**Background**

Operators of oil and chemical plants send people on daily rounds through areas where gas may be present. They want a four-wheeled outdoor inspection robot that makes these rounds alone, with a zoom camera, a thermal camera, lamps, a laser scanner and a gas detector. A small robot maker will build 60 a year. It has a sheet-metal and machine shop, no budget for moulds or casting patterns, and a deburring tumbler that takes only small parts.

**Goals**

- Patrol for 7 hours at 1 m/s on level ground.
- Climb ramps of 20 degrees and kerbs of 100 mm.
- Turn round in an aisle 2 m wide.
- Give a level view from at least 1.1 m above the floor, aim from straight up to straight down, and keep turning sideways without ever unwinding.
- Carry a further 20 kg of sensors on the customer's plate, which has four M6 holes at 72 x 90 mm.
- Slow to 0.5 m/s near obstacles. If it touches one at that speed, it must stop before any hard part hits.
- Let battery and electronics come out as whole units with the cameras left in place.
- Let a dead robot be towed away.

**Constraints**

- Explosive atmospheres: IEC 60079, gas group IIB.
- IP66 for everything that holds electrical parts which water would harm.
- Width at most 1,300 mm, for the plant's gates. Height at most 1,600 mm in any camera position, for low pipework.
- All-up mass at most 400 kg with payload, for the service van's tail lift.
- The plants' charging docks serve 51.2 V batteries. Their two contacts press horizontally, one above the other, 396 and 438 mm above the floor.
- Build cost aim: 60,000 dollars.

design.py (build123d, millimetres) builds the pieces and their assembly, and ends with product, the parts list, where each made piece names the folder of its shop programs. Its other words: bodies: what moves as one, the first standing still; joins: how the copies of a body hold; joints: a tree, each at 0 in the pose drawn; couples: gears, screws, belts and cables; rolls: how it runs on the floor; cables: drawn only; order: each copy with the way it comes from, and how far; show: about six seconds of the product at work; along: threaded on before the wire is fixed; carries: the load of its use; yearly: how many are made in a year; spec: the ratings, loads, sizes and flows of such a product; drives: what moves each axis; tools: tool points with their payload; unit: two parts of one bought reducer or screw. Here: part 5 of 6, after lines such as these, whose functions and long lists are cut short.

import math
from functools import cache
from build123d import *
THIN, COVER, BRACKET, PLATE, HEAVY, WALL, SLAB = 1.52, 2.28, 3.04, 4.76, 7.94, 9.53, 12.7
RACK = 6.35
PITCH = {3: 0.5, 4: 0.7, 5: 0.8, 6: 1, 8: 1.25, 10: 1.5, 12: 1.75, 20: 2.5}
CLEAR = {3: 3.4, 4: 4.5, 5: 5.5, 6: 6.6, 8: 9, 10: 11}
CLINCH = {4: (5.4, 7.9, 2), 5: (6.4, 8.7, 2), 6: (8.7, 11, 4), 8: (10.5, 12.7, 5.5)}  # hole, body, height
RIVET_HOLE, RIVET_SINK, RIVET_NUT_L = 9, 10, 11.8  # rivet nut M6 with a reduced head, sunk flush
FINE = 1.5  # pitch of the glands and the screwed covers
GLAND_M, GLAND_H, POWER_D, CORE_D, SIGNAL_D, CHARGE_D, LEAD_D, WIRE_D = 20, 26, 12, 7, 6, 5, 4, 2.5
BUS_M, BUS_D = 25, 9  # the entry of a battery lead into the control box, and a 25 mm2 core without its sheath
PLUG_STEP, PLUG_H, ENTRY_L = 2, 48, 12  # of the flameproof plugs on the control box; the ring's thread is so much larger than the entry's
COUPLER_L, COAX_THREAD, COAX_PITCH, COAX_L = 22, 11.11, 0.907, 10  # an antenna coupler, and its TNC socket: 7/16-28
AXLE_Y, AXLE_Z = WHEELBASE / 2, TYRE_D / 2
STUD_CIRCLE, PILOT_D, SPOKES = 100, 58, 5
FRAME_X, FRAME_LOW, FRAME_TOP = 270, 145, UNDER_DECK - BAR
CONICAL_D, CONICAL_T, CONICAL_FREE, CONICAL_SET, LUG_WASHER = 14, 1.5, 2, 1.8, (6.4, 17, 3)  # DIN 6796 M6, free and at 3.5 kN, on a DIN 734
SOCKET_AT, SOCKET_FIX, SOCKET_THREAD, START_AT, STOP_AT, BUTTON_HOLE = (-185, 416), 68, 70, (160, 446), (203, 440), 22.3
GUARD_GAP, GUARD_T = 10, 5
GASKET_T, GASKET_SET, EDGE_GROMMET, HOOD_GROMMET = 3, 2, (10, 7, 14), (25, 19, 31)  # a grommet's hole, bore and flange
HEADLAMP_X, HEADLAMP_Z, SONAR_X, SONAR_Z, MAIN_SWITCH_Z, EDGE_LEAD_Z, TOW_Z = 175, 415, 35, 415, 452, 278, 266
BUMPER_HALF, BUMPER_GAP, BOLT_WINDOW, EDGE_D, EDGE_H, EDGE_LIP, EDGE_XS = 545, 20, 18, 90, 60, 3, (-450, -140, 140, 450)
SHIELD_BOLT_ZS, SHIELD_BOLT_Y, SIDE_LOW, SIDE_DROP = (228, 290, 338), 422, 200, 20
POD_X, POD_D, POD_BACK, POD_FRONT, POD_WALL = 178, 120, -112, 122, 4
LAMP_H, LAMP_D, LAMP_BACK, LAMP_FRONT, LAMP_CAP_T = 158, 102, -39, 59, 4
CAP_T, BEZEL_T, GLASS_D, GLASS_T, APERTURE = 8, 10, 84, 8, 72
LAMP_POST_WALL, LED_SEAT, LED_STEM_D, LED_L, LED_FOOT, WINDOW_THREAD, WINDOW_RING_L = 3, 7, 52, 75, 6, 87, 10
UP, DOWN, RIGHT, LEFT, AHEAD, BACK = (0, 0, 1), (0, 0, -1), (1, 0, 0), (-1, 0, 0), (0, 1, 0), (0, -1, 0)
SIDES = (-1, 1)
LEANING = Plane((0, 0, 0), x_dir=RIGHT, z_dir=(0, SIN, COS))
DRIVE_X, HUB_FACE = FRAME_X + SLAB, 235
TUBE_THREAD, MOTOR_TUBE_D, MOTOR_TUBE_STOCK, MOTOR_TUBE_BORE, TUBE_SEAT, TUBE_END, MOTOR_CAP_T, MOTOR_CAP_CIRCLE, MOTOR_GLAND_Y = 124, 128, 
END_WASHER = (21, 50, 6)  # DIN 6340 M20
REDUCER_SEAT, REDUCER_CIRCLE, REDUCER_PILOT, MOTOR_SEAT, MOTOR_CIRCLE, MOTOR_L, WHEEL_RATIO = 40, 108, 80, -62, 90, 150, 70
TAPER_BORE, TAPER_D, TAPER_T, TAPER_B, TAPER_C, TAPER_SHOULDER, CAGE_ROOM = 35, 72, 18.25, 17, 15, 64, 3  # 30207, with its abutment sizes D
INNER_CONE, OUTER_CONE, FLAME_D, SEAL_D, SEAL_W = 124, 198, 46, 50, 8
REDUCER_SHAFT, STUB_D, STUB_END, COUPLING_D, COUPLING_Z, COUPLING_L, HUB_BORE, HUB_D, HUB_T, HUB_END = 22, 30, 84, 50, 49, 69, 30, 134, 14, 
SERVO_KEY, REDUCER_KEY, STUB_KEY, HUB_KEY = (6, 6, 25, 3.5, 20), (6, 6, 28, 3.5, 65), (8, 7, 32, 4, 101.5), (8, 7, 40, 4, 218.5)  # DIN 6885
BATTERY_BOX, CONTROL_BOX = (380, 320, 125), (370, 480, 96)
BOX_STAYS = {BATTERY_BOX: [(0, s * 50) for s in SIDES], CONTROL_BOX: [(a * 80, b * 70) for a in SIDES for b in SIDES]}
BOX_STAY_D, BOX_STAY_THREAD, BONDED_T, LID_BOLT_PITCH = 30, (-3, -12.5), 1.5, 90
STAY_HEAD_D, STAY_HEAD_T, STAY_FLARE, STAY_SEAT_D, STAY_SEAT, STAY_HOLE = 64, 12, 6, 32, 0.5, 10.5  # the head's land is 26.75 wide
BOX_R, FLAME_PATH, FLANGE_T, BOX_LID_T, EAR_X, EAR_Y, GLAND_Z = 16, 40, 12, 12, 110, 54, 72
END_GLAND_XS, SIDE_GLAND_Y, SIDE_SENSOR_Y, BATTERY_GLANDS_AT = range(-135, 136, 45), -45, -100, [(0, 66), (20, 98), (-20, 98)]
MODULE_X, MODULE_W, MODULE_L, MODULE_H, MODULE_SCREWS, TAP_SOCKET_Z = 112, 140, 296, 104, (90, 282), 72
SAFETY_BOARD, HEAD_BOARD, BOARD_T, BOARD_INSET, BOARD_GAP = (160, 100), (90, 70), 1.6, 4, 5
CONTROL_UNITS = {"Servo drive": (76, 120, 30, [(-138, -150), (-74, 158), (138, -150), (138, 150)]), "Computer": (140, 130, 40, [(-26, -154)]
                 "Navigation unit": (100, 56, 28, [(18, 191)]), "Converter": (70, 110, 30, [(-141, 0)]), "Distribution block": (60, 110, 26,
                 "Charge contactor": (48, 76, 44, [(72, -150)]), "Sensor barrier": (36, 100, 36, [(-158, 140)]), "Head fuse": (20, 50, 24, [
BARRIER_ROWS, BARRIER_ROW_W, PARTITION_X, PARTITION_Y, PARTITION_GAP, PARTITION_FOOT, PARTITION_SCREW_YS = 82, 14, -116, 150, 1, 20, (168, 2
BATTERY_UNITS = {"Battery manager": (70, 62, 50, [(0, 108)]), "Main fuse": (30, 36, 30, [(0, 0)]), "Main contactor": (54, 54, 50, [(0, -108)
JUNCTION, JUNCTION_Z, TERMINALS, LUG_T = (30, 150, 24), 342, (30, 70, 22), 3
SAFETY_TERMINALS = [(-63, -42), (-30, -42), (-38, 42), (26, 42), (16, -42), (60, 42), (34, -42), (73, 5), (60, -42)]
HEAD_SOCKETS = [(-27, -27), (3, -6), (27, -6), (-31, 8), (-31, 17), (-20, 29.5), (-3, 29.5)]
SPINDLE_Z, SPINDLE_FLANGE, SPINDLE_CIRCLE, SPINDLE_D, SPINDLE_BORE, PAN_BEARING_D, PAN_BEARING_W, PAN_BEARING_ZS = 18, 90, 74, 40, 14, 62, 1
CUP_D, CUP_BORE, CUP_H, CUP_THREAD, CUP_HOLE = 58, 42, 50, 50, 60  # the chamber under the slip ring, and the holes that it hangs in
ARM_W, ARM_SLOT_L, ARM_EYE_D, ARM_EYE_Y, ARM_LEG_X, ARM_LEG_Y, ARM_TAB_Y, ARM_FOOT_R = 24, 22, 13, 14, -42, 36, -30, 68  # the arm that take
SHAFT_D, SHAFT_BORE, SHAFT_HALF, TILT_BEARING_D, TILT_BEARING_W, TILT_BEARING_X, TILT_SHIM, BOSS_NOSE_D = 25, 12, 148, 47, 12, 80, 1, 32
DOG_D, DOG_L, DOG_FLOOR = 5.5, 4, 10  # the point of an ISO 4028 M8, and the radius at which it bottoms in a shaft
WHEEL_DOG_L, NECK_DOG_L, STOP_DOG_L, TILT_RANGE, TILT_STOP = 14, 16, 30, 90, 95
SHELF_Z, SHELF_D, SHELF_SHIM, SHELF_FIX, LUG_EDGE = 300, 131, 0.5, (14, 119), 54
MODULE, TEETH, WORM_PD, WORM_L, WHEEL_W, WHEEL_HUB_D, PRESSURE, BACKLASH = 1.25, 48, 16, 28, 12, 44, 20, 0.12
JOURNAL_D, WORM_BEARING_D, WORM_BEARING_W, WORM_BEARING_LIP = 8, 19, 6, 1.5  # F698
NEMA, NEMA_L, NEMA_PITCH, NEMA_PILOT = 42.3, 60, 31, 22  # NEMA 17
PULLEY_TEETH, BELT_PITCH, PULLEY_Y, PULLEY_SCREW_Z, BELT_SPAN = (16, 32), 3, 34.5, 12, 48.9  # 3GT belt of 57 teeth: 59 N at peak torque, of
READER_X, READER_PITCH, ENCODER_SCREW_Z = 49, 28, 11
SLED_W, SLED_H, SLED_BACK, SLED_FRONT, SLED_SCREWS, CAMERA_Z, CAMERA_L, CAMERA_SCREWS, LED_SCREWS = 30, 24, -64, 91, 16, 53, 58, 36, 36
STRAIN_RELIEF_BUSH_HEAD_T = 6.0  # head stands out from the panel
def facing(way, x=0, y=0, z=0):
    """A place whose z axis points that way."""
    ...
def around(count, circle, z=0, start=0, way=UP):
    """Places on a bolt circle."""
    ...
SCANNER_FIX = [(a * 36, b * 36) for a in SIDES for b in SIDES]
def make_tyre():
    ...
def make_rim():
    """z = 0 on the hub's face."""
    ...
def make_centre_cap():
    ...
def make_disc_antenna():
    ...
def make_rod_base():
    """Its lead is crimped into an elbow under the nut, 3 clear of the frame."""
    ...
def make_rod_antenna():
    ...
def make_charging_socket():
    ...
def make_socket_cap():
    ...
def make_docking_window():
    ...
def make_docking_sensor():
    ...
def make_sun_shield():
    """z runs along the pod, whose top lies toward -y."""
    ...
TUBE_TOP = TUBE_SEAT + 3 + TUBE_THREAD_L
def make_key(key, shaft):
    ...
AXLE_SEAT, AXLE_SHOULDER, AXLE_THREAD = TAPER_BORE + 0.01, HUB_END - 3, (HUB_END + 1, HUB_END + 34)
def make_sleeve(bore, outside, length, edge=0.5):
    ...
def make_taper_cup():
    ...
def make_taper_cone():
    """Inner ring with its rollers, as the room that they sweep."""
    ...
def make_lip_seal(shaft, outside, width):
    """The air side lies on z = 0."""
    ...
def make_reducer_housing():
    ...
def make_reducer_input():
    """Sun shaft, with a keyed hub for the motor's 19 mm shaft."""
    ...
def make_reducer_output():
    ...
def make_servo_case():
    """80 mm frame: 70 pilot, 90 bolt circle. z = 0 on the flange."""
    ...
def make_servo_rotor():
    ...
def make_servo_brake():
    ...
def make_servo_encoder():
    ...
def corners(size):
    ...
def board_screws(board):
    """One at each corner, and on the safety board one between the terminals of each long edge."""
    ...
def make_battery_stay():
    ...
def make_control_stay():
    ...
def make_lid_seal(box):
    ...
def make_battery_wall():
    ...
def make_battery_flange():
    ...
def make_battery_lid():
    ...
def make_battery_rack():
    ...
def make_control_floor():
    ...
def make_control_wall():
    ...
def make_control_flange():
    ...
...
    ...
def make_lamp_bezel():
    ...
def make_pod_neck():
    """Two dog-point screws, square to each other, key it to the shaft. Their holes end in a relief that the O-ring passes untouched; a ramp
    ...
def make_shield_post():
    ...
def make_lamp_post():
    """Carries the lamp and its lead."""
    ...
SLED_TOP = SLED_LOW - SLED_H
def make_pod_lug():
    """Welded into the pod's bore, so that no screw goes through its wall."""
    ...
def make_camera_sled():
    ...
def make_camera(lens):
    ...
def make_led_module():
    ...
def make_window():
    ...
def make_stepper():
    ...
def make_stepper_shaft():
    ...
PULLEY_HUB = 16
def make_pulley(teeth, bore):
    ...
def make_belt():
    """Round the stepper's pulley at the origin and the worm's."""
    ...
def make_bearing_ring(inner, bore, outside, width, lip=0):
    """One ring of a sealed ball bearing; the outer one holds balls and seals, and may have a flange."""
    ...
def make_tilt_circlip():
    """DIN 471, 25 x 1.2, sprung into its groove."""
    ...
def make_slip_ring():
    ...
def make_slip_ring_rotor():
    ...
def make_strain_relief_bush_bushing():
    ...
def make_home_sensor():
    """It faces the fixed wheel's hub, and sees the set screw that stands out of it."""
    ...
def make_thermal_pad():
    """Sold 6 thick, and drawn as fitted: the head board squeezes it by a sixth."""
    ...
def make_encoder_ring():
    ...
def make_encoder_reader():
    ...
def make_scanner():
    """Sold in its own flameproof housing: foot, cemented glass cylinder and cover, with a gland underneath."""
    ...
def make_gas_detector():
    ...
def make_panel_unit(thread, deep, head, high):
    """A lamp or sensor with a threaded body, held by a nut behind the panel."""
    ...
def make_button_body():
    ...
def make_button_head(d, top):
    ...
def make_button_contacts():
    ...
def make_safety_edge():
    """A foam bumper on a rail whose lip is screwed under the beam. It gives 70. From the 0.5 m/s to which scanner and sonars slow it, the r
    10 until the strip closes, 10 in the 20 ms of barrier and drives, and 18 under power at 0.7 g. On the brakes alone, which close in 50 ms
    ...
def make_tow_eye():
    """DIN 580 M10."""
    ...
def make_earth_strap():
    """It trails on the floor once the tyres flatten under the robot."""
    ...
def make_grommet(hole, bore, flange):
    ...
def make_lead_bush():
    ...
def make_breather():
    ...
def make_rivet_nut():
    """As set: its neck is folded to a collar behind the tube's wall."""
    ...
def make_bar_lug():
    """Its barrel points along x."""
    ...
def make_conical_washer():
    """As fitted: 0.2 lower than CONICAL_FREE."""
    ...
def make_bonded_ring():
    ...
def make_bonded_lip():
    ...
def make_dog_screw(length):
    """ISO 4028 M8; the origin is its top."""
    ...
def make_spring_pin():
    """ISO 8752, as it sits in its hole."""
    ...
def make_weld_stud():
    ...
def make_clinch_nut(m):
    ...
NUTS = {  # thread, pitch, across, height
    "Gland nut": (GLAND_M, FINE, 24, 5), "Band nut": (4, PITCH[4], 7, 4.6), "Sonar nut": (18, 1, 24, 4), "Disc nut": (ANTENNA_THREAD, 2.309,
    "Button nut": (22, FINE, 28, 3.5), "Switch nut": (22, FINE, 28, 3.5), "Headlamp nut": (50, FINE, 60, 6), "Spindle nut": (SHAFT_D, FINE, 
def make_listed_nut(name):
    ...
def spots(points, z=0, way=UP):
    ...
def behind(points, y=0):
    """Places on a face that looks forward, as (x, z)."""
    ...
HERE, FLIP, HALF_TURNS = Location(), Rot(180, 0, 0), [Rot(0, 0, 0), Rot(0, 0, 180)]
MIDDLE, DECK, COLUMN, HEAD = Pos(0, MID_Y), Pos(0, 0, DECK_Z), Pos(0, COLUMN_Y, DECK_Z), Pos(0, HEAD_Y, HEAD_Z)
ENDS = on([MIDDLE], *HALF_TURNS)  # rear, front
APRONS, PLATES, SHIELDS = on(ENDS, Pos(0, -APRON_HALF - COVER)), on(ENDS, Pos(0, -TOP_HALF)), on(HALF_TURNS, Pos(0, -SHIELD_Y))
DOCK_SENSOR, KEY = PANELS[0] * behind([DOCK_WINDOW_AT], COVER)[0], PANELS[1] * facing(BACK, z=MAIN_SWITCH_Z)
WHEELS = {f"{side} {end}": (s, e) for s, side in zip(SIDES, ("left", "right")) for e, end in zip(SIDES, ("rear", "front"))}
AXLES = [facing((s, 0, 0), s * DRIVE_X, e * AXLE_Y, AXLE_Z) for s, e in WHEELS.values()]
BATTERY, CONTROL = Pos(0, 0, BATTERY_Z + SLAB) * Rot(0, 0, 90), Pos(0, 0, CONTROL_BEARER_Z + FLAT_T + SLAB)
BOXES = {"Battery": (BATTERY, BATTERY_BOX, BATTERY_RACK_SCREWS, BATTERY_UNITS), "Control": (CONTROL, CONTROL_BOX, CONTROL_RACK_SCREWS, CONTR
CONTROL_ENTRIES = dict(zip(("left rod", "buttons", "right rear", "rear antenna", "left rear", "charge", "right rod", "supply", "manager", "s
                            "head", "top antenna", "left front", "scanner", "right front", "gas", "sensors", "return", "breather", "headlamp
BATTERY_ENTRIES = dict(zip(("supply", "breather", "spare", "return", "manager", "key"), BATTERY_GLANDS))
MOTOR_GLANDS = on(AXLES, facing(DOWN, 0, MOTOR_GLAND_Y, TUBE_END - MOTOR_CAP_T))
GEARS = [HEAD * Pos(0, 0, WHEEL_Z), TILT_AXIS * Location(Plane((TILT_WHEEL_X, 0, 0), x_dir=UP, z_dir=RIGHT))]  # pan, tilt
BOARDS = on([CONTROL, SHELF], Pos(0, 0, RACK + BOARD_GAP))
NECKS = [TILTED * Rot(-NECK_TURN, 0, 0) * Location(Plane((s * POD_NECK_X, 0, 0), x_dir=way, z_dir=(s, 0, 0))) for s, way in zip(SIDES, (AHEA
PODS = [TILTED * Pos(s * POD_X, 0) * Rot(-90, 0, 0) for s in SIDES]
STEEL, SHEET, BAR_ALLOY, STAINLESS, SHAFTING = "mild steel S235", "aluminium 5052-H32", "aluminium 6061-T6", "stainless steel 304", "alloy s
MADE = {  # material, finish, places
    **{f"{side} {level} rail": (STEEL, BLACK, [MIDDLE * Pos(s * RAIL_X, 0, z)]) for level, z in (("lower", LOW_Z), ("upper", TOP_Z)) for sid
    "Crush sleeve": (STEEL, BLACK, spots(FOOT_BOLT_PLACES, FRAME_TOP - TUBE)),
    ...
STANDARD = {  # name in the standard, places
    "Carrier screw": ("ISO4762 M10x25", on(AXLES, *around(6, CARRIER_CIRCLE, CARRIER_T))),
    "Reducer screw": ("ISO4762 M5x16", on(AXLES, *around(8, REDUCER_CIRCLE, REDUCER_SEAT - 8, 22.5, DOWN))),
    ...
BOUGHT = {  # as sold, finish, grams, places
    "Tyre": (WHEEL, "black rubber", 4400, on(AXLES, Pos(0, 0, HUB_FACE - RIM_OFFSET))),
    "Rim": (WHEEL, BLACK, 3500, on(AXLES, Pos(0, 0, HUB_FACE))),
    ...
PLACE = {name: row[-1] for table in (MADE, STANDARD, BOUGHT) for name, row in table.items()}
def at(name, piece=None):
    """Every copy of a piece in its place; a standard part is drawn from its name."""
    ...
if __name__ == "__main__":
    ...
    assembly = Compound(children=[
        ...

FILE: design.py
        *at("Battery stay", make_battery_stay()),  # Battery stay
        *at("Battery wall", make_battery_wall()),  # Battery wall
        *at("Battery flange", make_battery_flange()),  # Battery flange
        *at("Battery lid", make_battery_lid()),  # Battery lid
        *at("Battery rack", make_battery_rack()),  # Battery rack
        *at("Control floor", make_control_floor()),  # Control floor
        *at("Control stay", make_control_stay()),  # Control stay
        *at("Control wall", make_control_wall()),  # Control wall
        *at("Control flange", make_control_flange()),  # Control flange
        *at("Control lid", make_control_lid()),  # Control lid
        *at("Control rack", make_control_rack()),  # Control rack
        *at("Partition", make_partition()),  # Partition
        *at("Safety board", make_safety_board()),  # Safety board
        *at("Head board", make_head_board()),  # Head board
        *at("Head base", make_head_base()),  # Head base
        *at("Spindle", make_spindle()),  # Spindle
        *at("Head chamber", make_head_chamber()),  # Head chamber
        *at("Pan hub", make_pan_hub()),  # Pan hub
        *at("Pan spacer", make_pan_spacer()),  # Pan spacer
        *at("Head tube", make_head_tube()),  # Head tube
        *at("Head flange", make_head_flange()),  # Head flange
        *at("Head crown", make_head_crown()),  # Head crown
        *at("Head lid", make_head_lid()),  # Head lid
        *at("Head lug", make_head_lug()),  # Head lug
        *at("Head shelf", make_head_shelf()),  # Head shelf
        *at("Tilt boss", make_tilt_boss()),  # Tilt boss
        *at("Tilt shaft", make_tilt_shaft()),  # Tilt shaft
        *at("Tilt bracket", make_tilt_bracket()),  # Tilt bracket
        *at("Worm", make_worm()),  # Worm
        *at("Worm block", make_worm_block()),  # Worm block
        *at("Motor plate", make_motor_plate()),  # Motor plate
        *at("Left pod", make_left_pod()),  # Left pod
        *at("Right pod", make_right_pod()),  # Right pod
        *at("Pod neck", make_pod_neck()),  # Pod neck
        *at("Pod cap", make_pod_cap()),  # Pod cap
        *at("Pod bezel", make_pod_bezel()),  # Pod bezel
        *at("Shield post", make_shield_post()),  # Shield post
        *at("Sun shield", make_sun_shield()),  # Sun shield
        *at("Lamp post", make_lamp_post()),  # Lamp post
        *at("Lamp tube", make_lamp_tube()),  # Lamp tube
        *at("Lamp cap", make_lamp_cap()),  # Lamp cap
        *at("Lamp bezel", make_lamp_bezel()),  # Lamp bezel
        *at("Window ring", make_window_ring()),  # Window ring
        *at("Pod lug", make_pod_lug()),  # Pod lug
        *at("Camera sled", make_camera_sled()),  # Camera sled
        *at("Drive tube", make_drive_tube()),  # Drive tube
        *at("Drive arm", make_drive_arm()),  # Drive arm
        *at("Carrier screw"),  # Carrier screw
        *at("Reducer screw"),  # Reducer screw
        *at("Servo screw"),  # Servo screw
        *at("Motor cap screw"),  # Motor cap screw
        *at("Tube lock screw"),  # Tube lock screw
        *at("Axle washer", make_sleeve(*END_WASHER)),  # Axle washer
        *at("Axle nut"),  # Axle nut
        *at("Wheel stud"),  # Wheel stud
        *at("Wheel washer"),  # Wheel washer
        *at("Wheel nut"),  # Wheel nut
        *at("Motor tube O-ring"),  # Motor tube O-ring
        *at("Motor cap O-ring"),  # Motor cap O-ring
        *at("Ear washer"),  # Ear washer
        *at("Ear screw"),  # Ear screw
        *at("Battery stay screw"),  # Battery stay screw
        *at("Control stay screw"),  # Control stay screw
        *at("Rack screw"),  # Rack screw
        *at("Battery lid screw"),  # Battery lid screw
        *at("Control lid screw"),  # Control lid screw
        *at("Battery unit screw"),  # Battery unit screw
        *at("Control unit screw"),  # Control unit screw
        *at("Partition screw"),  # Partition screw
        *at("Module screw"),  # Module screw
        *at("Board screw"),  # Board screw
        *at("Mast bolt"),  # Mast bolt
        *at("Mast washer"),  # Mast washer
        *at("Mast nut"),  # Mast nut
        *at("Belly screw"),  # Belly screw
        *at("Strap screw"),  # Strap screw
        *at("Plate screw"),  # Plate screw
        *at("Bracket screw"),  # Bracket screw
        *at("Chamber screw"),  # Chamber screw
        *at("Socket screw"),  # Socket screw
        *at("Guard screw"),  # Guard screw
        *at("Terminal screw"),  # Terminal screw
        *at("Bracket nut"),  # Bracket nut
        *at("Panel screw"),  # Panel screw
        *at("Contact insert"),  # Contact insert
        *at("Contact screw"),  # Contact screw
        *at("Bar screw"),  # Bar screw
        *at("Bar insert"),  # Bar insert
        *at("Bar middle screw"),  # Bar middle screw
        *at("Bar washer"),  # Bar washer
        *at("Bar nut"),  # Bar nut
        *at("Apron screw"),  # Apron screw
        *at("Bumper bolt"),  # Bumper bolt
        *at("Baffle nut"),  # Baffle nut
        *at("Baffle screw"),  # Baffle screw
        *at("Edge screw"),  # Edge screw
        *at("Shield screw"),  # Shield screw
        *at("Side screw"),  # Side screw
        *at("Fender screw"),  # Fender screw
        *at("Bearer screw"),  # Bearer screw
        *at("Skirt screw"),  # Skirt screw
        *at("Deck nut"),  # Deck nut
        *at("Payload nut"),  # Payload nut
        *at("Payload screw"),  # Payload screw
        *at("Detector screw"),  # Detector screw
        *at("Hood foot screw"),  # Hood foot screw
        *at("Scanner screw"),  # Scanner screw
        *at("Cover nut"),  # Cover nut
        *at("Cover screw"),  # Cover screw
        *at("Hood lip screw"),  # Hood lip screw
        *at("Base screw"),  # Base screw
        *at("Chamber O-ring"),  # Chamber O-ring
        *at("Neck O-ring"),  # Neck O-ring
        *at("Spindle screw"),  # Spindle screw
        *at("Slip ring screw"),  # Slip ring screw
        *at("Drive arm screw with thread lock"),  # Drive arm screw with thread lock
        *at("Flange screw"),  # Flange screw
        *at("Head lid screw"),  # Head lid screw
        *at("Tilt bracket screw"),  # Tilt bracket screw
        *at("Shelf screw"),  # Shelf screw
        *at("Home screw"),  # Home screw
        *at("Block screw"),  # Block screw
        *at("Worm clip"),  # Worm clip
        *at("Worm pulley screw"),  # Worm pulley screw
        *at("Motor pulley screw"),  # Motor pulley screw
        *at("Stepper screw"),  # Stepper screw
        *at("Motor plate screw"),  # Motor plate screw
        *at("Reader screw"),  # Reader screw
        *at("Encoder set screw"),  # Encoder set screw
        *at("Tilt inner ring", make_bearing_ring(True, SHAFT_D, TILT_BEARING_D, TILT_BEARING_W)),  # Tilt inner ring
        *at("Tilt outer ring", make_bearing_ring(False, SHAFT_D, TILT_BEARING_D, TILT_BEARING_W)),  # Tilt outer ring
        *at("Sun shield screw"),  # Sun shield screw
        *at("Camera screw"),  # Camera screw
        *at("Sled screw"),  # Sled screw
        *at("LED screw"),  # LED screw
        *at("Hub O-ring"),  # Hub O-ring
        *at("Lid O-ring"),  # Lid O-ring
        *at("Pod cap O-ring"),  # Pod cap O-ring
        *at("Pod bezel O-ring"),  # Pod bezel O-ring
        *at("Lamp bezel O-ring"),  # Lamp bezel O-ring
        *at("Tyre", make_tyre()),  # Tyre
        *at("Rim", make_rim()),  # Rim
        *at("Centre cap", make_centre_cap()),  # Centre cap
        *at("Taper cup", make_taper_cup()),  # Taper cup
        *at("Taper cone", make_taper_cone()),  # Taper cone
        *at("Hub seal", make_lip_seal(SEAL_D, TAPER_D, SEAL_W)),  # Hub seal

        *at("Stub key", make_key(STUB_KEY, STUB_D)),  # Stub key
        *at("Hub key", make_key(HUB_KEY, HUB_BORE)),  # Hub key
        *at("Reducer housing", make_reducer_housing()),  # Reducer housing
        *at("Reducer input", make_reducer_input()),  # Reducer input
        *at("Reducer output", make_reducer_output()),  # Reducer output
        *at("Servo case", make_servo_case()),  # Servo case
        *at("Servo rotor", make_servo_rotor()),  # Servo rotor
        *at("Servo brake", make_servo_brake()),  # Servo brake
        *at("Servo encoder", make_servo_encoder()),  # Servo encoder
        *at("Motor gland", make_gland(POWER_D)),  # Motor gland
        *at("Battery gland", make_gland(POWER_D)),  # Battery gland
        *at("Manager gland", make_gland(SIGNAL_D)),  # Manager gland
        *at("Stopping plug", make_stopping_plug()),  # Stopping plug
        *at("Breather", make_breather()),  # Breather
        *at("Battery bonded ring", make_bonded_ring()),  # Battery bonded ring
        *at("Battery bonded lip", make_bonded_lip()),  # Battery bonded lip
        *at("Control bonded ring", make_bonded_ring()),  # Control bonded ring
        *at("Control bonded lip", make_bonded_lip()),  # Control bonded lip
        *at("Rivet nut", make_rivet_nut()),  # Rivet nut
        *at("Bumper nut", make_rivet_nut()),  # Bumper nut
        *at("Bumper spacer", make_sleeve(CLEAR[10], 30, BUMPER_GAP)),  # Bumper spacer
        *at("Tow eye", make_tow_eye()),  # Tow eye
        *at("Edge grommet", make_grommet(*EDGE_GROMMET)),  # Edge grommet
        *at("Hood grommet", make_grommet(*HOOD_GROMMET)),  # Hood grommet
        *at("Lead bush", make_lead_bush()),  # Lead bush
        *at("Battery socket", make_box_socket(POWER_D, BUS_M)),  # Battery socket
        *at("Battery plug", make_box_plug(POWER_D, BUS_M)),  # Battery plug
        *at("Radio coupler", make_coupler()),  # Radio coupler
        *at("Satellite coupler", make_coupler()),  # Satellite coupler
        *at("Coax plug", make_coax_plug()),  # Coax plug
        *at("Power socket", make_box_socket(POWER_D)),  # Power socket
        *at("Power plug", make_box_plug(POWER_D)),  # Power plug
        *at("Signal socket", make_box_socket(SIGNAL_D)),  # Signal socket
        *at("Signal plug", make_box_plug(SIGNAL_D)),  # Signal plug
        *at("Button gland", make_gland(SIGNAL_D)),  # Button gland
        *at("Charge gland", make_gland(POWER_D)),  # Charge gland
        *at("Contact gland", make_gland(CHARGE_D)),  # Contact gland
        *at("Head gland", make_gland(POWER_D)),  # Head gland
        *at("Gland nut", make_listed_nut("Gland nut")),  # Gland nut
        *at("Battery seal", make_lid_seal(BATTERY_BOX)),  # Battery seal
        *at("Control seal", make_lid_seal(CONTROL_BOX)),  # Control seal
        *at("Battery module", make_battery_module()),  # Battery module
        *at("Battery manager", make_unit(*BATTERY_UNITS["Battery manager"])),  # Battery manager
        *at("Main fuse", make_unit(*BATTERY_UNITS["Main fuse"])),  # Main fuse
        *at("Main contactor", make_unit(*BATTERY_UNITS["Main contactor"])),  # Main contactor
        *at("Servo drive", make_unit(*CONTROL_UNITS["Servo drive"])),  # Servo drive
        *at("Computer", make_unit(*CONTROL_UNITS["Computer"])),  # Computer
        *at("Network unit", make_unit(*CONTROL_UNITS["Network unit"])),  # Network unit
        *at("Navigation unit", make_unit(*CONTROL_UNITS["Navigation unit"])),  # Navigation unit
        *at("Converter", make_unit(*CONTROL_UNITS["Converter"])),  # Converter
        *at("Distribution block", make_unit(*CONTROL_UNITS["Distribution block"])),  # Distribution block
        *at("Charge diode", make_unit(*CONTROL_UNITS["Charge diode"])),  # Charge diode
        *at("Charge contactor", make_unit(*CONTROL_UNITS["Charge contactor"])),  # Charge contactor
        *at("Sensor barrier", make_unit(*CONTROL_UNITS["Sensor barrier"], barrier=True)),  # Sensor barrier
        *at("Head fuse", make_unit(*CONTROL_UNITS["Head fuse"])),  # Head fuse
        *at("Board spacer", make_sleeve(3.2, 6, BOARD_GAP, 0.1)),  # Board spacer
        *at("Terminal block", make_unit(*TERMINALS)),  # Terminal block
        *at("Junction box", make_unit(*JUNCTION)),  # Junction box
        *at("Charging socket", make_charging_socket()),  # Charging socket
        *at("Socket cap", make_socket_cap()),  # Socket cap
        *at("Start button", make_button_body()),  # Start button
        *at("Start head", make_button_head(22, 24)),  # Start head
        *at("Start contacts", make_button_contacts()),  # Start contacts
        *at("Stop button", make_button_body()),  # Stop button
        *at("Stop head", make_button_head(36, 36)),  # Stop head
        *at("Stop contacts", make_button_contacts()),  # Stop contacts
        *at("Button nut", make_listed_nut("Button nut")),  # Button nut
        *at("Guard spacer", make_sleeve(4.3, 8, GUARD_GAP, 0.2)),  # Guard spacer
        *at("Docking window", make_docking_window()),  # Docking window
        *at("Docking sensor", make_docking_sensor()),  # Docking sensor
        *at("Band stud", make_weld_stud()),  # Band stud
        *at("Bar lug", make_bar_lug()),  # Bar lug
        *at("Lug washer", make_sleeve(*LUG_WASHER, 0.2)),  # Lug washer
        *at("Lug spring washer", make_conical_washer()),  # Lug spring washer
        *at("Band nut", make_listed_nut("Band nut")),  # Band nut
        *at("Shield nut", make_clinch_nut(8)),  # Shield nut
        *at("Headlamp", make_panel_unit(50, 60, 70, 12)),  # Headlamp
        *at("Headlamp nut", make_listed_nut("Headlamp nut")),  # Headlamp nut
        *at("Sonar", make_panel_unit(18, 50, 24, 5)),  # Sonar
        *at("Sonar nut", make_listed_nut("Sonar nut")),  # Sonar nut
        *at("Main switch", make_panel_unit(22, 22, 29, 10)),  # Main switch
        *at("Switch contacts", make_button_contacts()),  # Switch contacts
        *at("Switch nut", make_listed_nut("Switch nut")),  # Switch nut
        *at("Safety edge", make_safety_edge()),  # Safety edge
        *at("Earth strap", make_earth_strap()),  # Earth strap
        *at("Disc antenna", make_disc_antenna()),  # Disc antenna
        *at("Disc nut", make_listed_nut("Disc nut")),  # Disc nut
        *at("Rod base", make_rod_base()),  # Rod base
        *at("Rod antenna", make_rod_antenna()),  # Rod antenna
        *at("Rod nut", make_listed_nut("Rod nut")),  # Rod nut
        *at("Scanner", make_scanner()),  # Scanner
        *at("Gas detector", make_gas_detector()),  # Gas detector
        *at("Slip ring", make_slip_ring()),  # Slip ring
        *at("Slip ring rotor", make_slip_ring_rotor()),  # Slip ring rotor
        *at("Strain relief", make_strain_relief_bush_bushing()),  # Strain relief
        *at("Drive arm pin", make_spring_pin()),  # Drive arm pin
        *at("Pan inner ring", make_bearing_ring(True, SPINDLE_D, PAN_BEARING_D, PAN_BEARING_W)),  # Pan inner ring
        *at("Pan outer ring", make_bearing_ring(False, SPINDLE_D, PAN_BEARING_D, PAN_BEARING_W)),  # Pan outer ring
        *at("Pan seal", make_lip_seal(SEAL_D, TAPER_D, SEAL_W)),  # Pan seal
        *at("Spindle nut", make_listed_nut("Spindle nut")),  # Spindle nut
        *at("Home sensor", make_home_sensor()),  # Home sensor
        *at("Worm wheel", make_worm_wheel()),  # Worm wheel
        *at("Wheel set screw", make_dog_screw(WHEEL_DOG_L)),  # Wheel set screw
        *at("Tilt stop screw", make_dog_screw(STOP_DOG_L)),  # Tilt stop screw
        *at("Neck set screw", make_dog_screw(NECK_DOG_L)),  # Neck set screw
        *at("Tilt shim", make_sleeve(SHAFT_D + 0.1, 35, TILT_SHIM, 0.1)),  # Tilt shim
        *at("Shelf shim", make_sleeve(5.1, 10, SHELF_SHIM, 0.1)),  # Shelf shim
        *at("Thermal pad", make_thermal_pad()),  # Thermal pad
        *at("Worm inner ring", make_bearing_ring(True, JOURNAL_D, WORM_BEARING_D, WORM_BEARING_W, WORM_BEARING_LIP)),  # Worm inner ring
        *at("Worm outer ring", make_bearing_ring(False, JOURNAL_D, WORM_BEARING_D, WORM_BEARING_W, WORM_BEARING_LIP)),  # Worm outer ring
        *at("Stepper", make_stepper()),  # Stepper
        *at("Stepper shaft", make_stepper_shaft()),  # Stepper shaft
        *at("Motor pulley", make_pulley(PULLEY_TEETH[0], 5)),  # Motor pulley
        *at("Worm pulley", make_pulley(PULLEY_TEETH[1], JOURNAL_D)),  # Worm pulley
        *at("Belt", make_belt()),  # Belt
        *at("Tilt circlip", make_tilt_circlip()),  # Tilt circlip
        *at("Tilt seal", make_lip_seal(SHAFT_D, TILT_BEARING_D, 7)),  # Tilt seal
        *at("Encoder ring", make_encoder_ring()),  # Encoder ring
        *at("Encoder reader", make_encoder_reader()),  # Encoder reader
        *at("Zoom camera", make_camera(54)),  # Zoom camera
        *at("Thermal camera", make_camera(44)),  # Thermal camera
        *at("Glass window", make_window()),  # Glass window
        *at("Germanium window", make_window()),  # Germanium window
        *at("LED module", make_led_module()),  # LED module
    ])


# ---------------------------------------------------------------- Product

def point(place, x=0, y=0, z=0):
    return [round(v, 3) + 0 for v in (place * Pos(x, y, z)).position]


def heading(place, way=UP):
    return [round(v, 5) + 0 for v in (place * Pos(*way)).position - place.position]


def share(name, k=0, of=1):
    """The k-th of several equal shares of a piece's copies."""
    count = len(PLACE[name])
    return {f"{name}-{i + 1}": PLACE[name][i] for i in range(count * k // of, count * (k + 1) // of)}


def copies(names, k=0, of=1):
    return [copy for name in names.split(", ") for copy in share(name, k, of)]


def joined(how, names, hosts):
    """The copies are dealt out evenly among the hosts' copies."""
    return [[copy, host, how] for name in names.split(", ") for k, host in enumerate(copies(hosts)) for copy in copies(name, k, len(copies(hosts)))]


def spanning(how, names, hosts):
    """Every copy is joined to every host."""
    return [[copy, host, how] for copy in copies(names) for host in copies(hosts)]


def put(names, way=UP, travel=120, k=0, of=1):
    """Steps that bring pieces in along an axis of their own, one step for each direction."""
    steps = {}
    for name in names.split(", "):
        for copy, place in share(name, k, of).items():
            steps.setdefault(tuple(heading(place, way)), []).append(copy)
    return [{"put": names, "from": list(direction), "travel": travel} for direction, names in steps.items()]


def one_by_one(names, way=UP, travel=120, k=0, of=1):
    return [{**step, "put": [copy]} for name in names.split(", ") for step in put(name, way, travel, k, of) for copy in step["put"]]


def group(name, steps, way, travel):
    return [{"group": name, "steps": steps}, {"put": [f"@{name}"], "from": list(way), "travel": travel}]


def thread(male, d, pitch, start, end, places=(HERE,)):
    return [{"male": male, "d": d, "pitch": pitch, "from": point(p, z=start), "to": point(p, z=end)} for p in places]


def tapped(m, depth, places):
    return thread(False, m, PITCH[m], 0, -depth, places)


def tube_threads(d, back, front):
    return thread(False, d - 6, FINE, *THREAD_LEN, [Pos(0, 0, back), facing(DOWN, z=front)])


PLUG_KINDS = {"Battery": BUS_M, "Power": GLAND_M, "Signal": GLAND_M}
THREADS = {
    "Carrier": thread(False, TUBE_THREAD, FINE, TUBE_SEAT + 3, TUBE_TOP + 1), "Motor tube": thread(True, TUBE_THREAD, FINE, TUBE_SEAT + 3, TUBE_TOP),
    "Axle": thread(True, 20, PITCH[20], *AXLE_THREAD), "Hub": tapped(12, HUB_T, around(4, STUD_CIRCLE, HUB_FACE)),
    "Spindle": thread(True, SHAFT_D, FINE, *SPINDLE_THREAD) + thread(False, CUP_THREAD, FINE, CUP_THREAD_Z[0], CUP_THREAD_Z[1] + 0.5),
    "Head chamber": thread(True, CUP_THREAD, FINE, *CUP_THREAD_Z) + thread(False, GLAND_M, FINE, -CUP_H, 12 - CUP_H),
    **{name: tube_threads(POD_D, POD_BACK, POD_FRONT) for name in ("Left pod", "Right pod")}, "Lamp tube": tube_threads(LAMP_D, LAMP_BACK, LAMP_FRONT)[1:],
    "Pod cap": thread(True, POD_D - 6, FINE, *COVER_THREAD), "Window ring": thread(True, WINDOW_THREAD, FINE, 0, WINDOW_RING_L),
    **{f"{tube} bezel": thread(True, d - 6, FINE, *COVER_THREAD) + thread(False, WINDOW_THREAD, FINE, GLASS_T / 2 + 4, COVER_THREAD[1]) for tube, d in (("Pod", POD_D), ("Lamp", LAMP_D))},
    **{f"{kind} socket": thread(True, m, FINE, 0, -ENTRY_L) + thread(True, m + PLUG_STEP, FINE, 8, 24) for kind, m in PLUG_KINDS.items()},
    **{f"{kind} plug": thread(False, m + PLUG_STEP, FINE, 9, 24) for kind, m in PLUG_KINDS.items()},
    **{f"{kind} coupler": thread(True, GLAND_M, FINE, 0, -ENTRY_L) + thread(True, COAX_THREAD, COAX_PITCH, COUPLER_L, COUPLER_L + COAX_L) for kind in ("Radio", "Satellite")},
    "Coax plug": thread(False, COAX_THREAD, COAX_PITCH, COUPLER_L + 2, COUPLER_L + COAX_L),
    **{f"{name} screw": thread(True, 8, PITCH[8], 0, DOG_L - length) for name, length in (("Wheel set", WHEEL_DOG_L), ("Tilt stop", STOP_DOG_L), ("Neck set", NECK_DOG_L))},
    "Worm wheel": tapped(8, (WHEEL_HUB_D - SHAFT_D) / 2, WHEEL_THREADS), "Tow eye": thread(True, 10, PITCH[10], 0, -17),
    **{name: thread(True, GLAND_M, FINE, 0, -ENTRY_L) for name in BOUGHT if name.endswith((" gland", "Breather", "Stopping plug"))},
    **{f"{name} stay": thread(True, GLAND_M, FINE, *BOX_STAY_THREAD) for name in BOXES}, **{f"{name} floor": thread(False, GLAND_M, FINE, -STAY_SEAT, -SLAB, spots(BOX_STAYS[box])) for name, (_, box, *_) in BOXES.items()},
    **{name: thread(False, 6, PITCH[6], 6.5 - RIVET_NUT_L, -RIVET_NUT_L) for name in ("Rivet nut", "Bumper nut")},
    **{name: thread(False, m, pitch, 0, height) for name, (m, pitch, _, height) in NUTS.items()},
    **{name: thread(True, *NUTS[nut][:2], start, end) for name, nut, start, end in (
        ("Start button", "Button nut", 0, -22), ("Stop button", "Button nut", 0, -22), ("Band stud", "Band nut", 1, 10), ("Headlamp", "Headlamp nut", 0, -60), ("Sonar", "Sonar nut", 0, -50),
        ("Disc antenna", "Disc nut", 0, -15), ("Rod base", "Rod nut", 0, -10), ("Main switch", "Switch nut", 0, -22))},
    "Shield nut": thread(False, 8, PITCH[8], -0.9, CLINCH[8][2]),
    "Charging socket": thread(True, SOCKET_THREAD, 2, 78, 100), "Socket cap": thread(False, SOCKET_THREAD, 2, 78, 102),
    "Reducer housing": tapped(6, 16, around(4, MOTOR_CIRCLE, MOTOR_SEAT, 45, DOWN)),
    "Stepper": tapped(3, 4.5, spots(corners((NEMA_PITCH, NEMA_PITCH)))),
    **{name: tapped(3, (PULLEY_HUB - bore) / 2, [facing(RIGHT, PULLEY_HUB / 2, 0, PULLEY_SCREW_Z)]) for name, bore in (("Motor pulley", 5), ("Worm pulley", JOURNAL_D))},
    "Encoder ring": tapped(4, 6, [facing(RIGHT, 18.5, 0, ENCODER_SCREW_Z)]),
    **{name: tapped(4, 8, behind([(0, s * CAMERA_SCREWS / 2) for s in SIDES], SLED_TOP)) for name in ("Zoom camera", "Thermal camera")},
    "Scanner": tapped(5, 10, spots(SCANNER_FIX, 0, DOWN)),
}
MATERIALS = {"Bar lug": "copper", "Axle washer": "steel C45", "Lug spring washer": "stainless spring steel 301", "Worm wheel": "phosphor bronze", "Thermal pad": "silicone", "Tyre": "rubber", "Rim": "aluminium A356", "Centre cap": "ABS", "Belt": "rubber", "Earth strap": "rubber", "Glass window": "glass", "Germanium window": "germanium", "Band stud": SHEET, "Tilt circlip": "spring steel", "Drive arm pin": "spring steel", "Strain relief": "PA6", **{name: "rubber NBR" for name in BOUGHT if name.endswith((" seal", " lip", " grommet", " bush"))}}

PIECES = {name: {"folder": name.lower().replace(" ", "_"), "material": material, "finish": finish} for name, (material, finish, _) in MADE.items()}
PIECES |= {name: {"bought": standard} for name, (standard, _) in STANDARD.items()}
PIECES |= {name: {"bought": sold, "finish": finish, "grams": grams} for name, (sold, finish, grams, _) in BOUGHT.items()}
HIGH_TENSILE = ("Carrier screw", "Reducer screw", "Servo screw", "Ear screw", "Module screw", "Bumper bolt", *[f"{name} {part} screw" for name in BOXES for part in ("lid", "stay")])  # 8.8; the other socket screws are A2 stainless
# Every thread without a lock nut is set in thread locker, which also seals those that reach a closed room; it is not drawn
FINISHES = {name: STAINLESS for name, (standard, _) in STANDARD.items() if standard.startswith(("ISO4762", "ISO7380", "ISO10642", "DIN1587")) and name not in HIGH_TENSILE or name in ("Base screw", "Wheel washer")}
for key, table in (("threads", THREADS), ("material", MATERIALS), ("finish", FINISHES), ("flexible", {"Worm clip": True, "Drive arm pin": True, "Edge grommet": True, "Hood grommet": True}), ("set", {"Rivet nut": True, "Bumper nut": True})):
    for name, value in table.items():
        PIECES[name][key] = value


def drive_unit(k):
    """Built on the bench, then bolted into its axle plate."""
    step = lambda names, way=UP, travel=320: put(names, way, travel, k, 4)
    bearing = lambda i: put("Taper cup, Taper cone", UP, 200, 2 * k + i, 8)
    out, across = Vector(heading(AXLES[k])), Vector(heading(AXLES[k], RIGHT))
    return group(f"drive {k + 1}", [
        *step("Carrier"), *bearing(0), *group(f"axle {k + 1}", [*step("Axle"), *step("Stub key", RIGHT, 30)], -out, 320), *step("Cone spacer"), *bearing(1), *step("Hub seal", DOWN),
        {"put": copies("Hub key", k, 4), "path": [list(across * 5), list(out * 100)]}, *group(f"hub {k + 1}", [*step("Hub"), *step("Wheel stud")], out, 120), *step("Axle washer"), *step("Axle nut"),
        *group(f"reducer {k + 1}", [*step("Reducer housing, Reducer input, Reducer output"), *step("Coupling")], -out, 320), *step("Reducer screw"),
        *step("Servo case, Servo rotor, Servo brake, Servo encoder", DOWN), *step("Servo screw"),
        *group(f"motor tube {k + 1}", [*step("Motor tube"), *step("Motor tube O-ring", UP, 40)], -out, 320), *group(f"motor cap {k + 1}", [*step("Motor cap"), *step("Motor cap O-ring", UP, 40)], -out, 320), *step("Motor cap screw"), *step("Tube lock screw", UP, 20), *step("Motor gland")], out, 400)


def enclosure(name, k, contents, glands, way, travel, fittings=()):
    """Filled, wired, closed and tested on the bench. The battery box goes in from below; the control box from the front, and every lead is plugged into it from outside."""
    return [*group(f"{name.lower()} box", [
        *put(f"{name} floor"), *one_by_one(f"{name} wall", travel=200), *put(f"{name} flange"), *put(glands), *put("Breather, Stopping plug", UP, 120, k, 2),
        *group(f"{name.lower()} rack", [*put(f"{name} rack"), *contents, *put(f"{name} unit screw")], UP, 300), *put("Rack screw", UP, 300, k, 2), *fittings, *put(f"{name} stay", UP, 200),
        *put(f"{name} seal"), *put(f"{name} lid"), *put(f"{name} lid screw"), *put(f"{name} bonded ring, {name} bonded lip"), *put(f"{name} stay screw")], way, travel),
        *put("Ear washer", UP, 300, k, 2), *put("Ear screw", UP, 300, k, 2)]


def board_parts(name, k):
    """The spacers or screws of the safety board, or of the head board."""
    count = len(board_screws(SAFETY_BOARD))
    return copies(name)[count:] if k else copies(name)[:count]


def board(name, k):
    spacers, screws = ({"put": board_parts(part, k), "from": list(UP), "travel": 120} for part in ("Board spacer", "Board screw"))
    return [spacers, *put(name), screws]


def worm_drive(k):
    """Block and worm come into mesh from the side; then the stepper and its belt."""
    step = lambda names, way=UP, travel=100: put(names, way, travel, k, 2)
    return [*group(f"worm {k + 1}", [*step("Worm block"), *step("Worm"), *step("Worm inner ring, Worm outer ring"), *step("Worm clip", AHEAD, 30)], heading(GEARS[k], (RIGHT, UP)[k]), 100), *step("Block screw"),
            *group(f"stepper {k + 1}", [*step("Motor plate"), *step("Stepper, Stepper shaft", DOWN), *step("Stepper screw"), *step("Motor pulley"), *step("Motor pulley screw")], heading(GEARS[k]), 100),
            *step("Motor plate screw"), *step("Worm pulley"), *step("Worm pulley screw", UP, 10),
            {"put": copies("Belt", k, 2), "in_place": "wound"}]  # the endless belt goes on with the worm's pulley, and the slots tighten it


def ring_on(name, k=0, of=1):
    return put(name, UP, 40, k, of)


def pod(k):
    step = lambda names, way=UP, travel=300: put(names, way, travel, k, 2)
    ring = lambda i: put("Window ring", UP, 60, 2 * k + i, 4)
    side, camera = ("Left", "Thermal camera") if k == 0 else ("Right", "Zoom camera")
    cover = lambda name, *inside: group(f"{side} {name}".lower(), [*step(name), *ring_on(f"{name} O-ring", k, 2), *inside], heading(PLACE[name][k], DOWN), 120)
    return group(f"{side.lower()} pod", [
        *put(f"{side} pod"), *step("Pod lug", DOWN), *step("Pod neck", DOWN), *step("Shield post"), *step("Lamp post"), *step("Sun shield", BACK), *step("Sun shield screw"), *step("Lamp tube", BACK), *step("Lamp cap", DOWN),
        *[{"put": [bush], "path": [[10 * v for v in heading(place)], [200 * v for v in heading(PODS[k])]]} for bush, place in share("Lead bush", k, 2).items()],
        *group(f"{side.lower()} camera", [*step("Camera sled"), *put(camera, BACK), *step("Camera screw")], heading(PODS[k]), 300), *step("Sled screw"),
        *cover("Pod cap"), *cover("Pod bezel", *(put("Glass window", UP, 60, 0, 3) if k else put("Germanium window")), *ring(0)),
        *step("LED module"), *step("LED screw"), *cover("Lamp bezel", *put("Glass window", UP, 60, k + 1, 3), *ring(1))], heading(NECKS[k]), 100)


def end_cover(k, name, band, fittings, under_nuts=()):
    step = lambda names, way=UP, travel=120: put(names, way, travel, k, 2)
    return [*group(name.lower(), [*put(name), *fittings, *group(f"band {k + 1}", [*put(band), *step("Band stud")], heading(ENDS[k], BACK), 150), *under_nuts, *step("Band nut")], heading(ENDS[k], BACK), 250), *step("Panel screw")]


def apron(k, name, fittings=()):
    step = lambda names, way=UP, travel=120: put(names, way, travel, k, 2)
    return [*group(name.lower(), [*put(name), *group(f"baffle {k + 1}", [*step("Baffle"), *step("Baffle nut")], heading(ENDS[k], AHEAD), 150), *step("Baffle screw"), *fittings], heading(ENDS[k], BACK), 250)]


def end_plate_steps(k, name, fittings):
    step = lambda names, way=UP, travel=120: put(names, way, travel, k, 2)
    return [*group(name.lower(), [*put(name), *[s for i in (2 * k, 2 * k + 1) for s in group(f"bracket {i + 1}", [*put("Panel bracket", UP, 120, i, 4), *put("Bracket nut", UP, 20, i, 4)], heading(ENDS[k], BACK), 120)],
                                  *step("Bracket screw"), *put(("Terminal block", "Junction box")[k]), *step("Terminal screw"), *fittings], heading(ENDS[k], BACK), 250), *step("Plate screw")]


ORDER = [
    *put("Left lower rail, Right lower rail"), *put("Lower cross, Battery lug"), *put("Upright"), *put("Apron lug"), *put("Axle plate"), *put("Control bearer", UP, 400), *put("Runner", UP, 400),
    *put("Left upper rail, Right upper rail"), *put("Upper cross"), *put("Crush sleeve"), *put("Rivet nut"),
    *[step for k in range(4) for step in drive_unit(k)], *put("Carrier screw", UP, 300),
    *enclosure("Battery", 0, [*put("Battery module, " + ", ".join(BATTERY_UNITS)), *put("Module screw")], "Battery gland, Manager gland", DOWN, 250),
    *enclosure("Control", 1, [*put(", ".join(CONTROL_UNITS)), *board("Safety board", 0)], "Battery socket, Power socket, Signal socket, Radio coupler, Satellite coupler", AHEAD, 950,
               [*put("Partition"), *put("Partition screw")]),
    *put("Battery plug, Power plug, Signal plug, Coax plug", UP, 30),
    *end_plate_steps(0, "Control plate", [
        *put("Charging socket"), *put("Socket screw"), *put("Start button, Start head, Stop button, Stop head"), *put("Button nut"), *put("Start contacts, Stop contacts", DOWN), *put("Contact gland"),
        *put("Guard spacer"), *put("Button guard"), *put("Guard screw"), *put("Chamber gasket", DOWN),
        *group("chamber", [*put("Wiring chamber"), *put("Chamber rim"), *put("Button gland, Charge gland"), *put("Gland nut")], AHEAD, 120), *put("Chamber screw")]),
    *end_plate_steps(1, "Front plate", []),
    *group("mast", [*put("Mast foot"), *put("Mast post"), *put("Mast cap")], UP, 100), *put("Mast bolt"),
    *[{"put": copies(name, k, 2), "path": [[0, 0, -25], [s * 200, 0, 0]]} for name in ("Mast washer", "Mast nut") for k, s in enumerate(SIDES)],
    *put("Belly pan", DOWN, 100), *put("Belly screw", UP, 100), *put("Earth strap", AHEAD), *put("Strap screw", UP, 100),
    *[step for i, (side, k) in enumerate((side, k) for side in ("Left", "Right") for k in (0, 1))
      for step in group(f"shield {i + 1}", [*put(f"{side} shield", UP, 120, k, 2), *put("Shield nut", UP, 30, i, 4)], heading(SHIELDS[k], BACK), 200)], *put("Shield screw", UP, 200),
    *apron(0, "Rear apron"), *put("Apron screw"), *apron(1, "Front apron", put("Edge grommet")), *put("Tow eye"), *put("Bumper spacer"),
    *group("bumper", [*put("Bumper beam"), *put("Bumper nut")], AHEAD, 100), *put("Bumper bolt"), *put("Safety edge", BACK), *put("Edge screw", UP, 100),

    *group("wings", [*put("Deck bearer"), *[step for k, side in enumerate(("Right", "Left")) for step in group(f"{side.lower()} wing", [*put(f"{side} fender"), *put("Fender skirt", DOWN, 100, k, 2)], DOWN, 100)],
                     *put("Fender screw")], heading(Rot(-20, 0, 0)), 600), *put("Deck stay"), *put("Bearer screw"),
    *end_cover(0, "Rear panel", "Band", [
        *group("contacts", [*put("Contact plate"), *put("Contact insert, Bar insert"), *put("Contact bar"), *put("Bar screw, Bar middle screw"), *put("Bar washer"),
                            *put("Feed sleeve", DOWN), *put("Bar lug"), *put("Lug washer"), *put("Lug spring washer"), *put("Bar nut")], BACK, 100),
        *put("Contact screw")], put("Docking sensor")),
    *put("Docking window"), *put("Socket cap"),
    *end_cover(1, "Front panel", "Front band", [*put("Headlamp, Sonar, Main switch"), *put("Headlamp nut, Sonar nut, Switch nut"), *put("Switch contacts", DOWN)]),
    *group("deck", [*put("Deck"), *one_by_one("Deck skirt", DOWN), *put("Deck nut, Payload nut"), *put("Disc antenna", UP, 60, 0, 2), *put("Disc nut", UP, 60, 0, 2), *put("Rod base, Rod antenna"), *put("Rod nut")], UP, 600),
    *put("Skirt screw", UP, 40),
    *group("column", [*put("Column shell"), *put("Right cheek, Left cheek", AHEAD, 100), *put("Column top"), *put("Disc antenna", UP, 60, 1, 2), *put("Disc nut", UP, 500, 1, 2)], heading(LEANING.location), 600),
    *group("column cover", [*put("Column cover"), *put("Cover nut", UP, 20)], AHEAD, 600), *put("Cover screw", UP, 40), *put("Gas detector"), *put("Detector screw"),
    *group("hood", [*put("Hood"), *put("Hood side", UP, 300), *put("Hood grommet"), *put("Scanner"), *put("Scanner screw", UP, 300)], AHEAD, 500), *put("Hood foot screw"), *put("Hood lip screw", UP, 30), *put("Payload screw"),
    *group("head base", [*put("Head base"), *group("spindle", [*put("Spindle"), *put("Slip ring, Slip ring rotor", DOWN), *put("Slip ring screw")], UP, 100), *put("Spindle screw"),
                         *group("head chamber", [*put("Head chamber"), *ring_on("Chamber O-ring")], DOWN, 60), *put("Head gland")], UP, 150), *put("Base screw"),
    *group("pan hub", [*put("Pan hub"), *put("Drive arm pin"), *put("Pan inner ring, Pan outer ring", DOWN, 80, 0, 2), *put("Pan seal", DOWN), *put("Pan spacer"), *put("Pan inner ring, Pan outer ring", UP, 80, 1, 2), *ring_on("Hub O-ring")], UP, 150),
    *put("Home sensor"), *put("Home screw"), *put("Worm wheel", UP, 100, 0, 2), *put("Spindle nut"), *put("Wheel set screw", UP, 80, 0, 2),
    *group("drive arm", [*put("Drive arm"), {"put": copies("Drive tube"), "path": [[0, ARM_EYE_Y, 0], [0, 0, 120]]}], UP, 120), *put("Drive arm screw with thread lock"), *put("Strain relief", UP, 40), *worm_drive(0),
    *group("head tube", [
        *put("Head tube"), *put("Head flange", DOWN), *put("Head lug"), *put("Head crown"), *put("Tilt boss"),
        {"put": copies("Encoder ring"), "from": list(UP), "travel": 200}, {"put": copies("Worm wheel", 1, 2), "from": list(UP), "travel": 200}, *put("Tilt shaft", UP, 320), *put("Tilt inner ring, Tilt outer ring"), *put("Tilt shim"), *put("Tilt circlip"), *put("Tilt seal", DOWN), *ring_on("Neck O-ring"),
        *put("Wheel set screw", UP, 200, 1, 2), *put("Tilt stop screw, Encoder set screw", UP, 200), *put("Shelf shim"),
        {"group": "tilt drive", "steps": [*put("Head shelf"), *put("Tilt bracket", LEFT), *put("Tilt bracket screw", UP, 150), *worm_drive(1), *put("Encoder reader"), *put("Reader screw")]},
        {"put": ["@tilt drive"], "path": [[0, 0, 50], [-10, 0, 0], [0, 0, 200]]}, *put("Shelf screw")], UP, 200), *put("Flange screw", UP, 350),
    *put("Thermal pad"), *board("Head board", 1), *group("head lid", [*put("Head lid"), *put("Lid O-ring", DOWN, 40)], UP, 100),
    *put("Head lid screw"), *pod(0), *pod(1), *put("Neck set screw", UP, 100),
    *[{"put": [cover], "path": [[s * 10, 0, 0], [0, 0, -SIDE_DROP], [s * 300, 0, 0]]} for cover, s in zip(copies("Side cover"), (1, -1))], *put("Side screw"),
    *put("Rim, Tyre", UP, 250), *put("Wheel washer"), *put("Wheel nut"), *put("Centre cap"),
]


def cable(d, *corners, body="chassis", last=None):
    """A cable through corners that are rounded to 3.5 diameters; last names the body of its last three corners."""
    points, through = [Vector(*corner) for corner in corners], []
    ways = [(b - a).normalized() for a, b in zip(points, points[1:])]
    for i, corner in enumerate(points):
        before, after = ways[max(i - 1, 0)], ways[min(i, len(ways) - 1)]
        reach = 3.5 * d * math.tan(math.radians(before.get_angle(after)) / 2)
        for spot, way in ((corner - before * reach, before), (corner + after * reach, after))[: 2 if reach > 0.5 else 1]:
            through.append([last if last and i >= len(points) - 3 else body, [round(v, 2) + 0 for v in spot], [round(v, 3) + 0 for v in way]])
    return {"d": d, "finish": "black rubber", "through": through}


def plug(name, k=0, side=1, y=0):
    """A point on one of a unit's two rows of plugs."""
    width, _, height, *_ = {**BATTERY_UNITS, **CONTROL_UNITS, "Terminal block": TERMINALS, "Junction box": JUNCTION}[name]
    return point(PLACE[name][k], side * width / 4, y, height)


def blue(lead):
    """An Ex ia lead has a light blue sheath over an earthed screen."""
    return {**lead, "finish": "#5aa9e6 plastic"}


def jumper(d, a, b, rise=0, via=()):
    """Up from one plug, across by way of these (x, y), and down to another."""
    top = max(a[2], b[2]) + 3.5 * d + 1 + rise
    return cable(d, a, *[(*spot[:2], top) for spot in (a, *via, b)], b)


def outside(use, d=SIGNAL_D):
    """Where a cable turns into its plug on the control box."""
    return point(CONTROL_ENTRIES[use], z=PLUG_H + 3.5 * d + 6 * (d < POWER_D))


def entering(use, target, inside=30, d=SIGNAL_D):
    """The last corners of a cable that comes through a socket of the control box and drops to a unit."""
    return [outside(use, d), point(CONTROL_ENTRIES[use], z=-WALL - inside), target]


def above(spot):
    return (*spot[:2], point(CONTROL, z=GLAND_Z)[2])


def to_unit(use, target, inside=24, via=()):
    first, *rest = [above(spot) for spot in (*via, target)]
    return [*entering(use, first, inside), *rest, target]


def motor_cable(k, wheel):
    (s, e), gland = WHEELS[wheel], MOTOR_GLANDS[k]
    turn = point(gland, z=GLAND_H + 43)
    drive = [k for k, (x, y) in enumerate(CONTROL_UNITS["Servo drive"][3]) if x * s < 0 < y * e][0]
    return cable(POWER_D, point(gland, z=-MOTOR_CAP_T - 8), turn, (turn[0], e * (AXLE_Y + 106), turn[2] + 18), *entering(wheel, above(plug("Servo drive", drive, s, e * 15)), 25), plug("Servo drive", drive, s, -e * 30))


def battery_cable(d, use, start, out, *end):
    """From a unit in the battery box, up the side, into the control box."""
    gland = BATTERY_ENTRIES[use]
    return cable(d, *start, point(gland, z=-WALL - 8), point(gland, z=GLAND_H + out), outside(use, d), *end)


UNDER_BEARERS, SAFETY_PLUGS = FRAME_TOP - 8, [point(BOARDS[0], x, y, BOARD_T + 10) for x, y in SAFETY_TERMINALS]
HEAD_PLUGS = [point(BOARDS[1], x, y, BOARD_T + 6) for x, y in HEAD_SOCKETS]
in_head = lambda *corners: [point(HEAD, *corner) for corner in corners]
in_rear = lambda *corners: [point(PLATES[0], *corner) for corner in corners]
in_front = lambda *corners: [point(PLATES[1], *corner) for corner in corners]
over_board = lambda k, d, x, y: [*in_head((x, y, SHELF_Z - 15), (x, y, 320 + 3.5 * d), (*HEAD_SOCKETS[k], 320 + 3.5 * d)), HEAD_PLUGS[k]]  # up through the shelf and down into a socket
over_lid = lambda use: [outside(use)[:2] + [UNDER_BEARERS]]
drop = lambda x, y, z: [(x, y, z), (x, y, UNDER_BEARERS)]

in_battery = lambda *corners: [point(BATTERY, *corner) for corner in corners]
in_control = lambda *spots: [point(CONTROL, x, y, GLAND_Z) for x, y in spots]
POLE_Z, HEAD_END, SCANNER_END = RACK + MODULE_H + 14, plug("Network unit", 0, 1, 0), plug("Network unit", 0, -1, 15)
BARRIER_FEED, BARRIER_FIELD = (point(PLACE["Sensor barrier"][0], x, s * BARRIER_ROWS / 2, CONTROL_UNITS["Sensor barrier"][2]) for x, s in zip((0, 12), SIDES))
can = lambda k, y: plug("Servo drive", k, 1 - 2 * (k < 2), y)
RISER_Y = ARM_TAB_Y - STRAIN_RELIEF_BUSH_HEAD_T - LEAD_BEND  # where the slip ring's leads rise behind the tilt drive

# Rails: 51.2 V from the two modules, 73 A rated and 95 A at peak torque, on 25 mm2 cores and 160 A plugs. Plus runs through the 100 A main fuse and the contactor, minus through the battery manager,
#        both to the distribution block. Its fused ways feed the four drives and the converter, which gives 24 V 10 A and 12 V 5 A. A harness from each module brings its cell taps and thermistors to the manager.
#        The manager lives on the cells. The flameproof main switch lies straight on its key input, and wakes it, or shuts it off and opens the contactor; the battery's two plugs then part it from the robot.
# Charging: 58 V 25 A from the bars or the socket, through the charge contactor, which parts both plus leads and the minus, then one half each of the charge diode, and a fused way.
#           The contactor's coil is fed through the stop button. The safety board closes it only with a charger's voltage there, and lets the robot go only with it open and the diode sound.
# Wheel servos, 20 A and 45 A peak: one servo drive each; one hybrid cable carries phases, 24 V brake and encoder.
# Stop: two channels, each through a contact of the stop button and one of the safety edge's relay. One holds the drives' forward limit inputs, the other their quick-stop inputs and the brakes' relay,
#       so the robot brakes under power at once. 0.3 s later each channel's force-guided relay drops its own safe-torque-off line; both in series cut the brakes' supply and the head motors' 24 V.
#       The start button resets them. While it is held, or for 3 s at the computer's call, a third relay bridges the edge alone; forward stays barred, and the robot backs off at 0.1 m/s.
#       24 V from a rescue pack on the socket's auxiliary pins lifts the brakes of a dead robot, which is then towed by its eyes.
# CAN: safety board, computer, the four drives, head board; the battery manager is a stub.
# Ex ia, 12 V 80 mA a channel: safety edge, both sonars and the docking sensor, each through its own way of the junction box and its own screened pairs to one of the barrier's four channels.
#        Each antenna's coaxial lead leaves the box through an isolating coupler, which makes it Ex ia; those of the discs pass a limited bias.
# Flameproof: headlamps on 24 V from the safety board, gas detector on the computer, scanner on the network unit and 12 V.
# Head: 24 V from the 3 A head fuse and the motors' 24 V from a 2 A fuse on the safety board, each on two ways, their return on four, CAN and two Ethernet lines run up the mast
#       and through the slip ring. The head board drives both steppers at 1.5 A, cooled through pads by the shelf, switches the lamps, reads home sensor and encoder, and gives the cameras 12 V.
# The cameras' Ethernet pairs pass by the head board, each lamp's pair by its camera, the brakes' pairs by the drives and the charging minus by the diode; all are drawn with the lead they run in
# Cable ties, the spiral wrap in the tilt shaft's slot, the splices in the head chamber and the slack for plugging are not drawn
CABLES = [
    *[motor_cable(k, wheel) for k, wheel in enumerate(WHEELS)],
    battery_cable(POWER_D, "supply", [plug("Main contactor", 0, 1, -10)], 70, *in_control((170, SIDE_GLAND_Y)), plug("Distribution block", 0, -1, -45)),
    battery_cable(POWER_D, "return", [plug("Battery manager", 0, 1, 8), *in_battery((4, 132, BATTERY_GLANDS_AT[0][1]))], 70, *in_control((-150, -SIDE_GLAND_Y), (-100, 38), (90, 38)), plug("Distribution block", 0, 1, 45)),
    battery_cable(SIGNAL_D, "manager", [plug("Battery manager", 0, -1, -20)], 45, *in_control((0, SIDE_GLAND_Y)), SAFETY_PLUGS[4]),
    cable(SIGNAL_D, plug("Battery manager", 0, 1, -14), point(BATTERY_ENTRIES["key"], z=-WALL - 8), point(BATTERY_ENTRIES["key"], z=GLAND_H + 24), (-220, 110, 270), (-220, 215, 352), (-220, 455, 352),
          *in_front((60, 70, MAIN_SWITCH_Z), (0, 20, MAIN_SWITCH_Z)), point(KEY, z=-52)),
    cable(BUS_D, *in_battery(*[(s * (MODULE_X - 48), -117, POLE_Z) for s in SIDES])),
    cable(BUS_D, *in_battery((MODULE_X - 48, 117, POLE_Z), (30, 117, POLE_Z), (30, 35, POLE_Z - 30)), plug("Main fuse")),
    cable(BUS_D, *in_battery((48 - MODULE_X, 117, POLE_Z), (-20, 117, POLE_Z)), plug("Battery manager", 0, -1, 10)),
    jumper(BUS_D, plug("Main fuse", 0, -1), plug("Main contactor", 0, -1, 0), via=in_battery((-28, -50))),
    jumper(WIRE_D, plug("Battery manager", 0, 1, -22), plug("Main contactor", 0, 1, 15), via=in_battery((24, 50), (24, -50))),
    *[cable(LEAD_D, *in_battery((s * (MODULE_X - MODULE_W / 2 - 2), 0, RACK + TAP_SOCKET_Z), (s * 22, 0, RACK + TAP_SOCKET_Z), (s * 22, 130, RACK + TAP_SOCKET_Z)), plug("Battery manager", 0, s, 22)) for s in SIDES],
    *[jumper(CORE_D, plug("Distribution block", 0, 1 - 2 * (k < 2), y), can(k, 0), rise, via) for k, (y, rise, via) in enumerate((
        (-25, 25, [(-130, -25)]), (25, 25, [(-30, 25), (-52, 105)]), (-30, 25, ()), (30, 25, ())))],
    jumper(CORE_D, plug("Distribution block", 0, 1, 0), plug("Converter", 0, -1, 0), 35), jumper(CORE_D, plug("Charge diode", 0, -1, 12), plug("Distribution block", 0, 1, 12)),
    jumper(CORE_D, plug("Charge contactor", 0, 1, 25), plug("Charge diode", 0, 1, -15), via=[(108, -85)]),
    *[jumper(LEAD_D, plug("Charge contactor", 0, -1, y), SAFETY_PLUGS[k], via=[(x, -70)]) for k, x, y in ((7, 48, 25), (8, 56, -20))],
    *[jumper(LEAD_D, plug("Converter", 0, 1, y), target, via=via) for y, target, via in (
        (-30, plug("Computer", 0, -1, 40), [(-50, -45)]), (-15, SAFETY_PLUGS[0], ()), (5, plug("Network unit", 0, -1), [(-45, 45)]), (15, SCANNER_END, [(-48, 50)]), (-5, plug("Head fuse", 0, 1, -15), ()),
        (30, plug("Navigation unit", 0, -1, -15), [(-50, 48), (-24, 110)]))],
    *[jumper(LEAD_D, SAFETY_PLUGS[3], can(k, 40 - 80 * (k % 2)), 5, via=via) for k, via in enumerate(([(-112, -40)], [(-50, 102)], [(112, -40)], [(112, 40)]))],
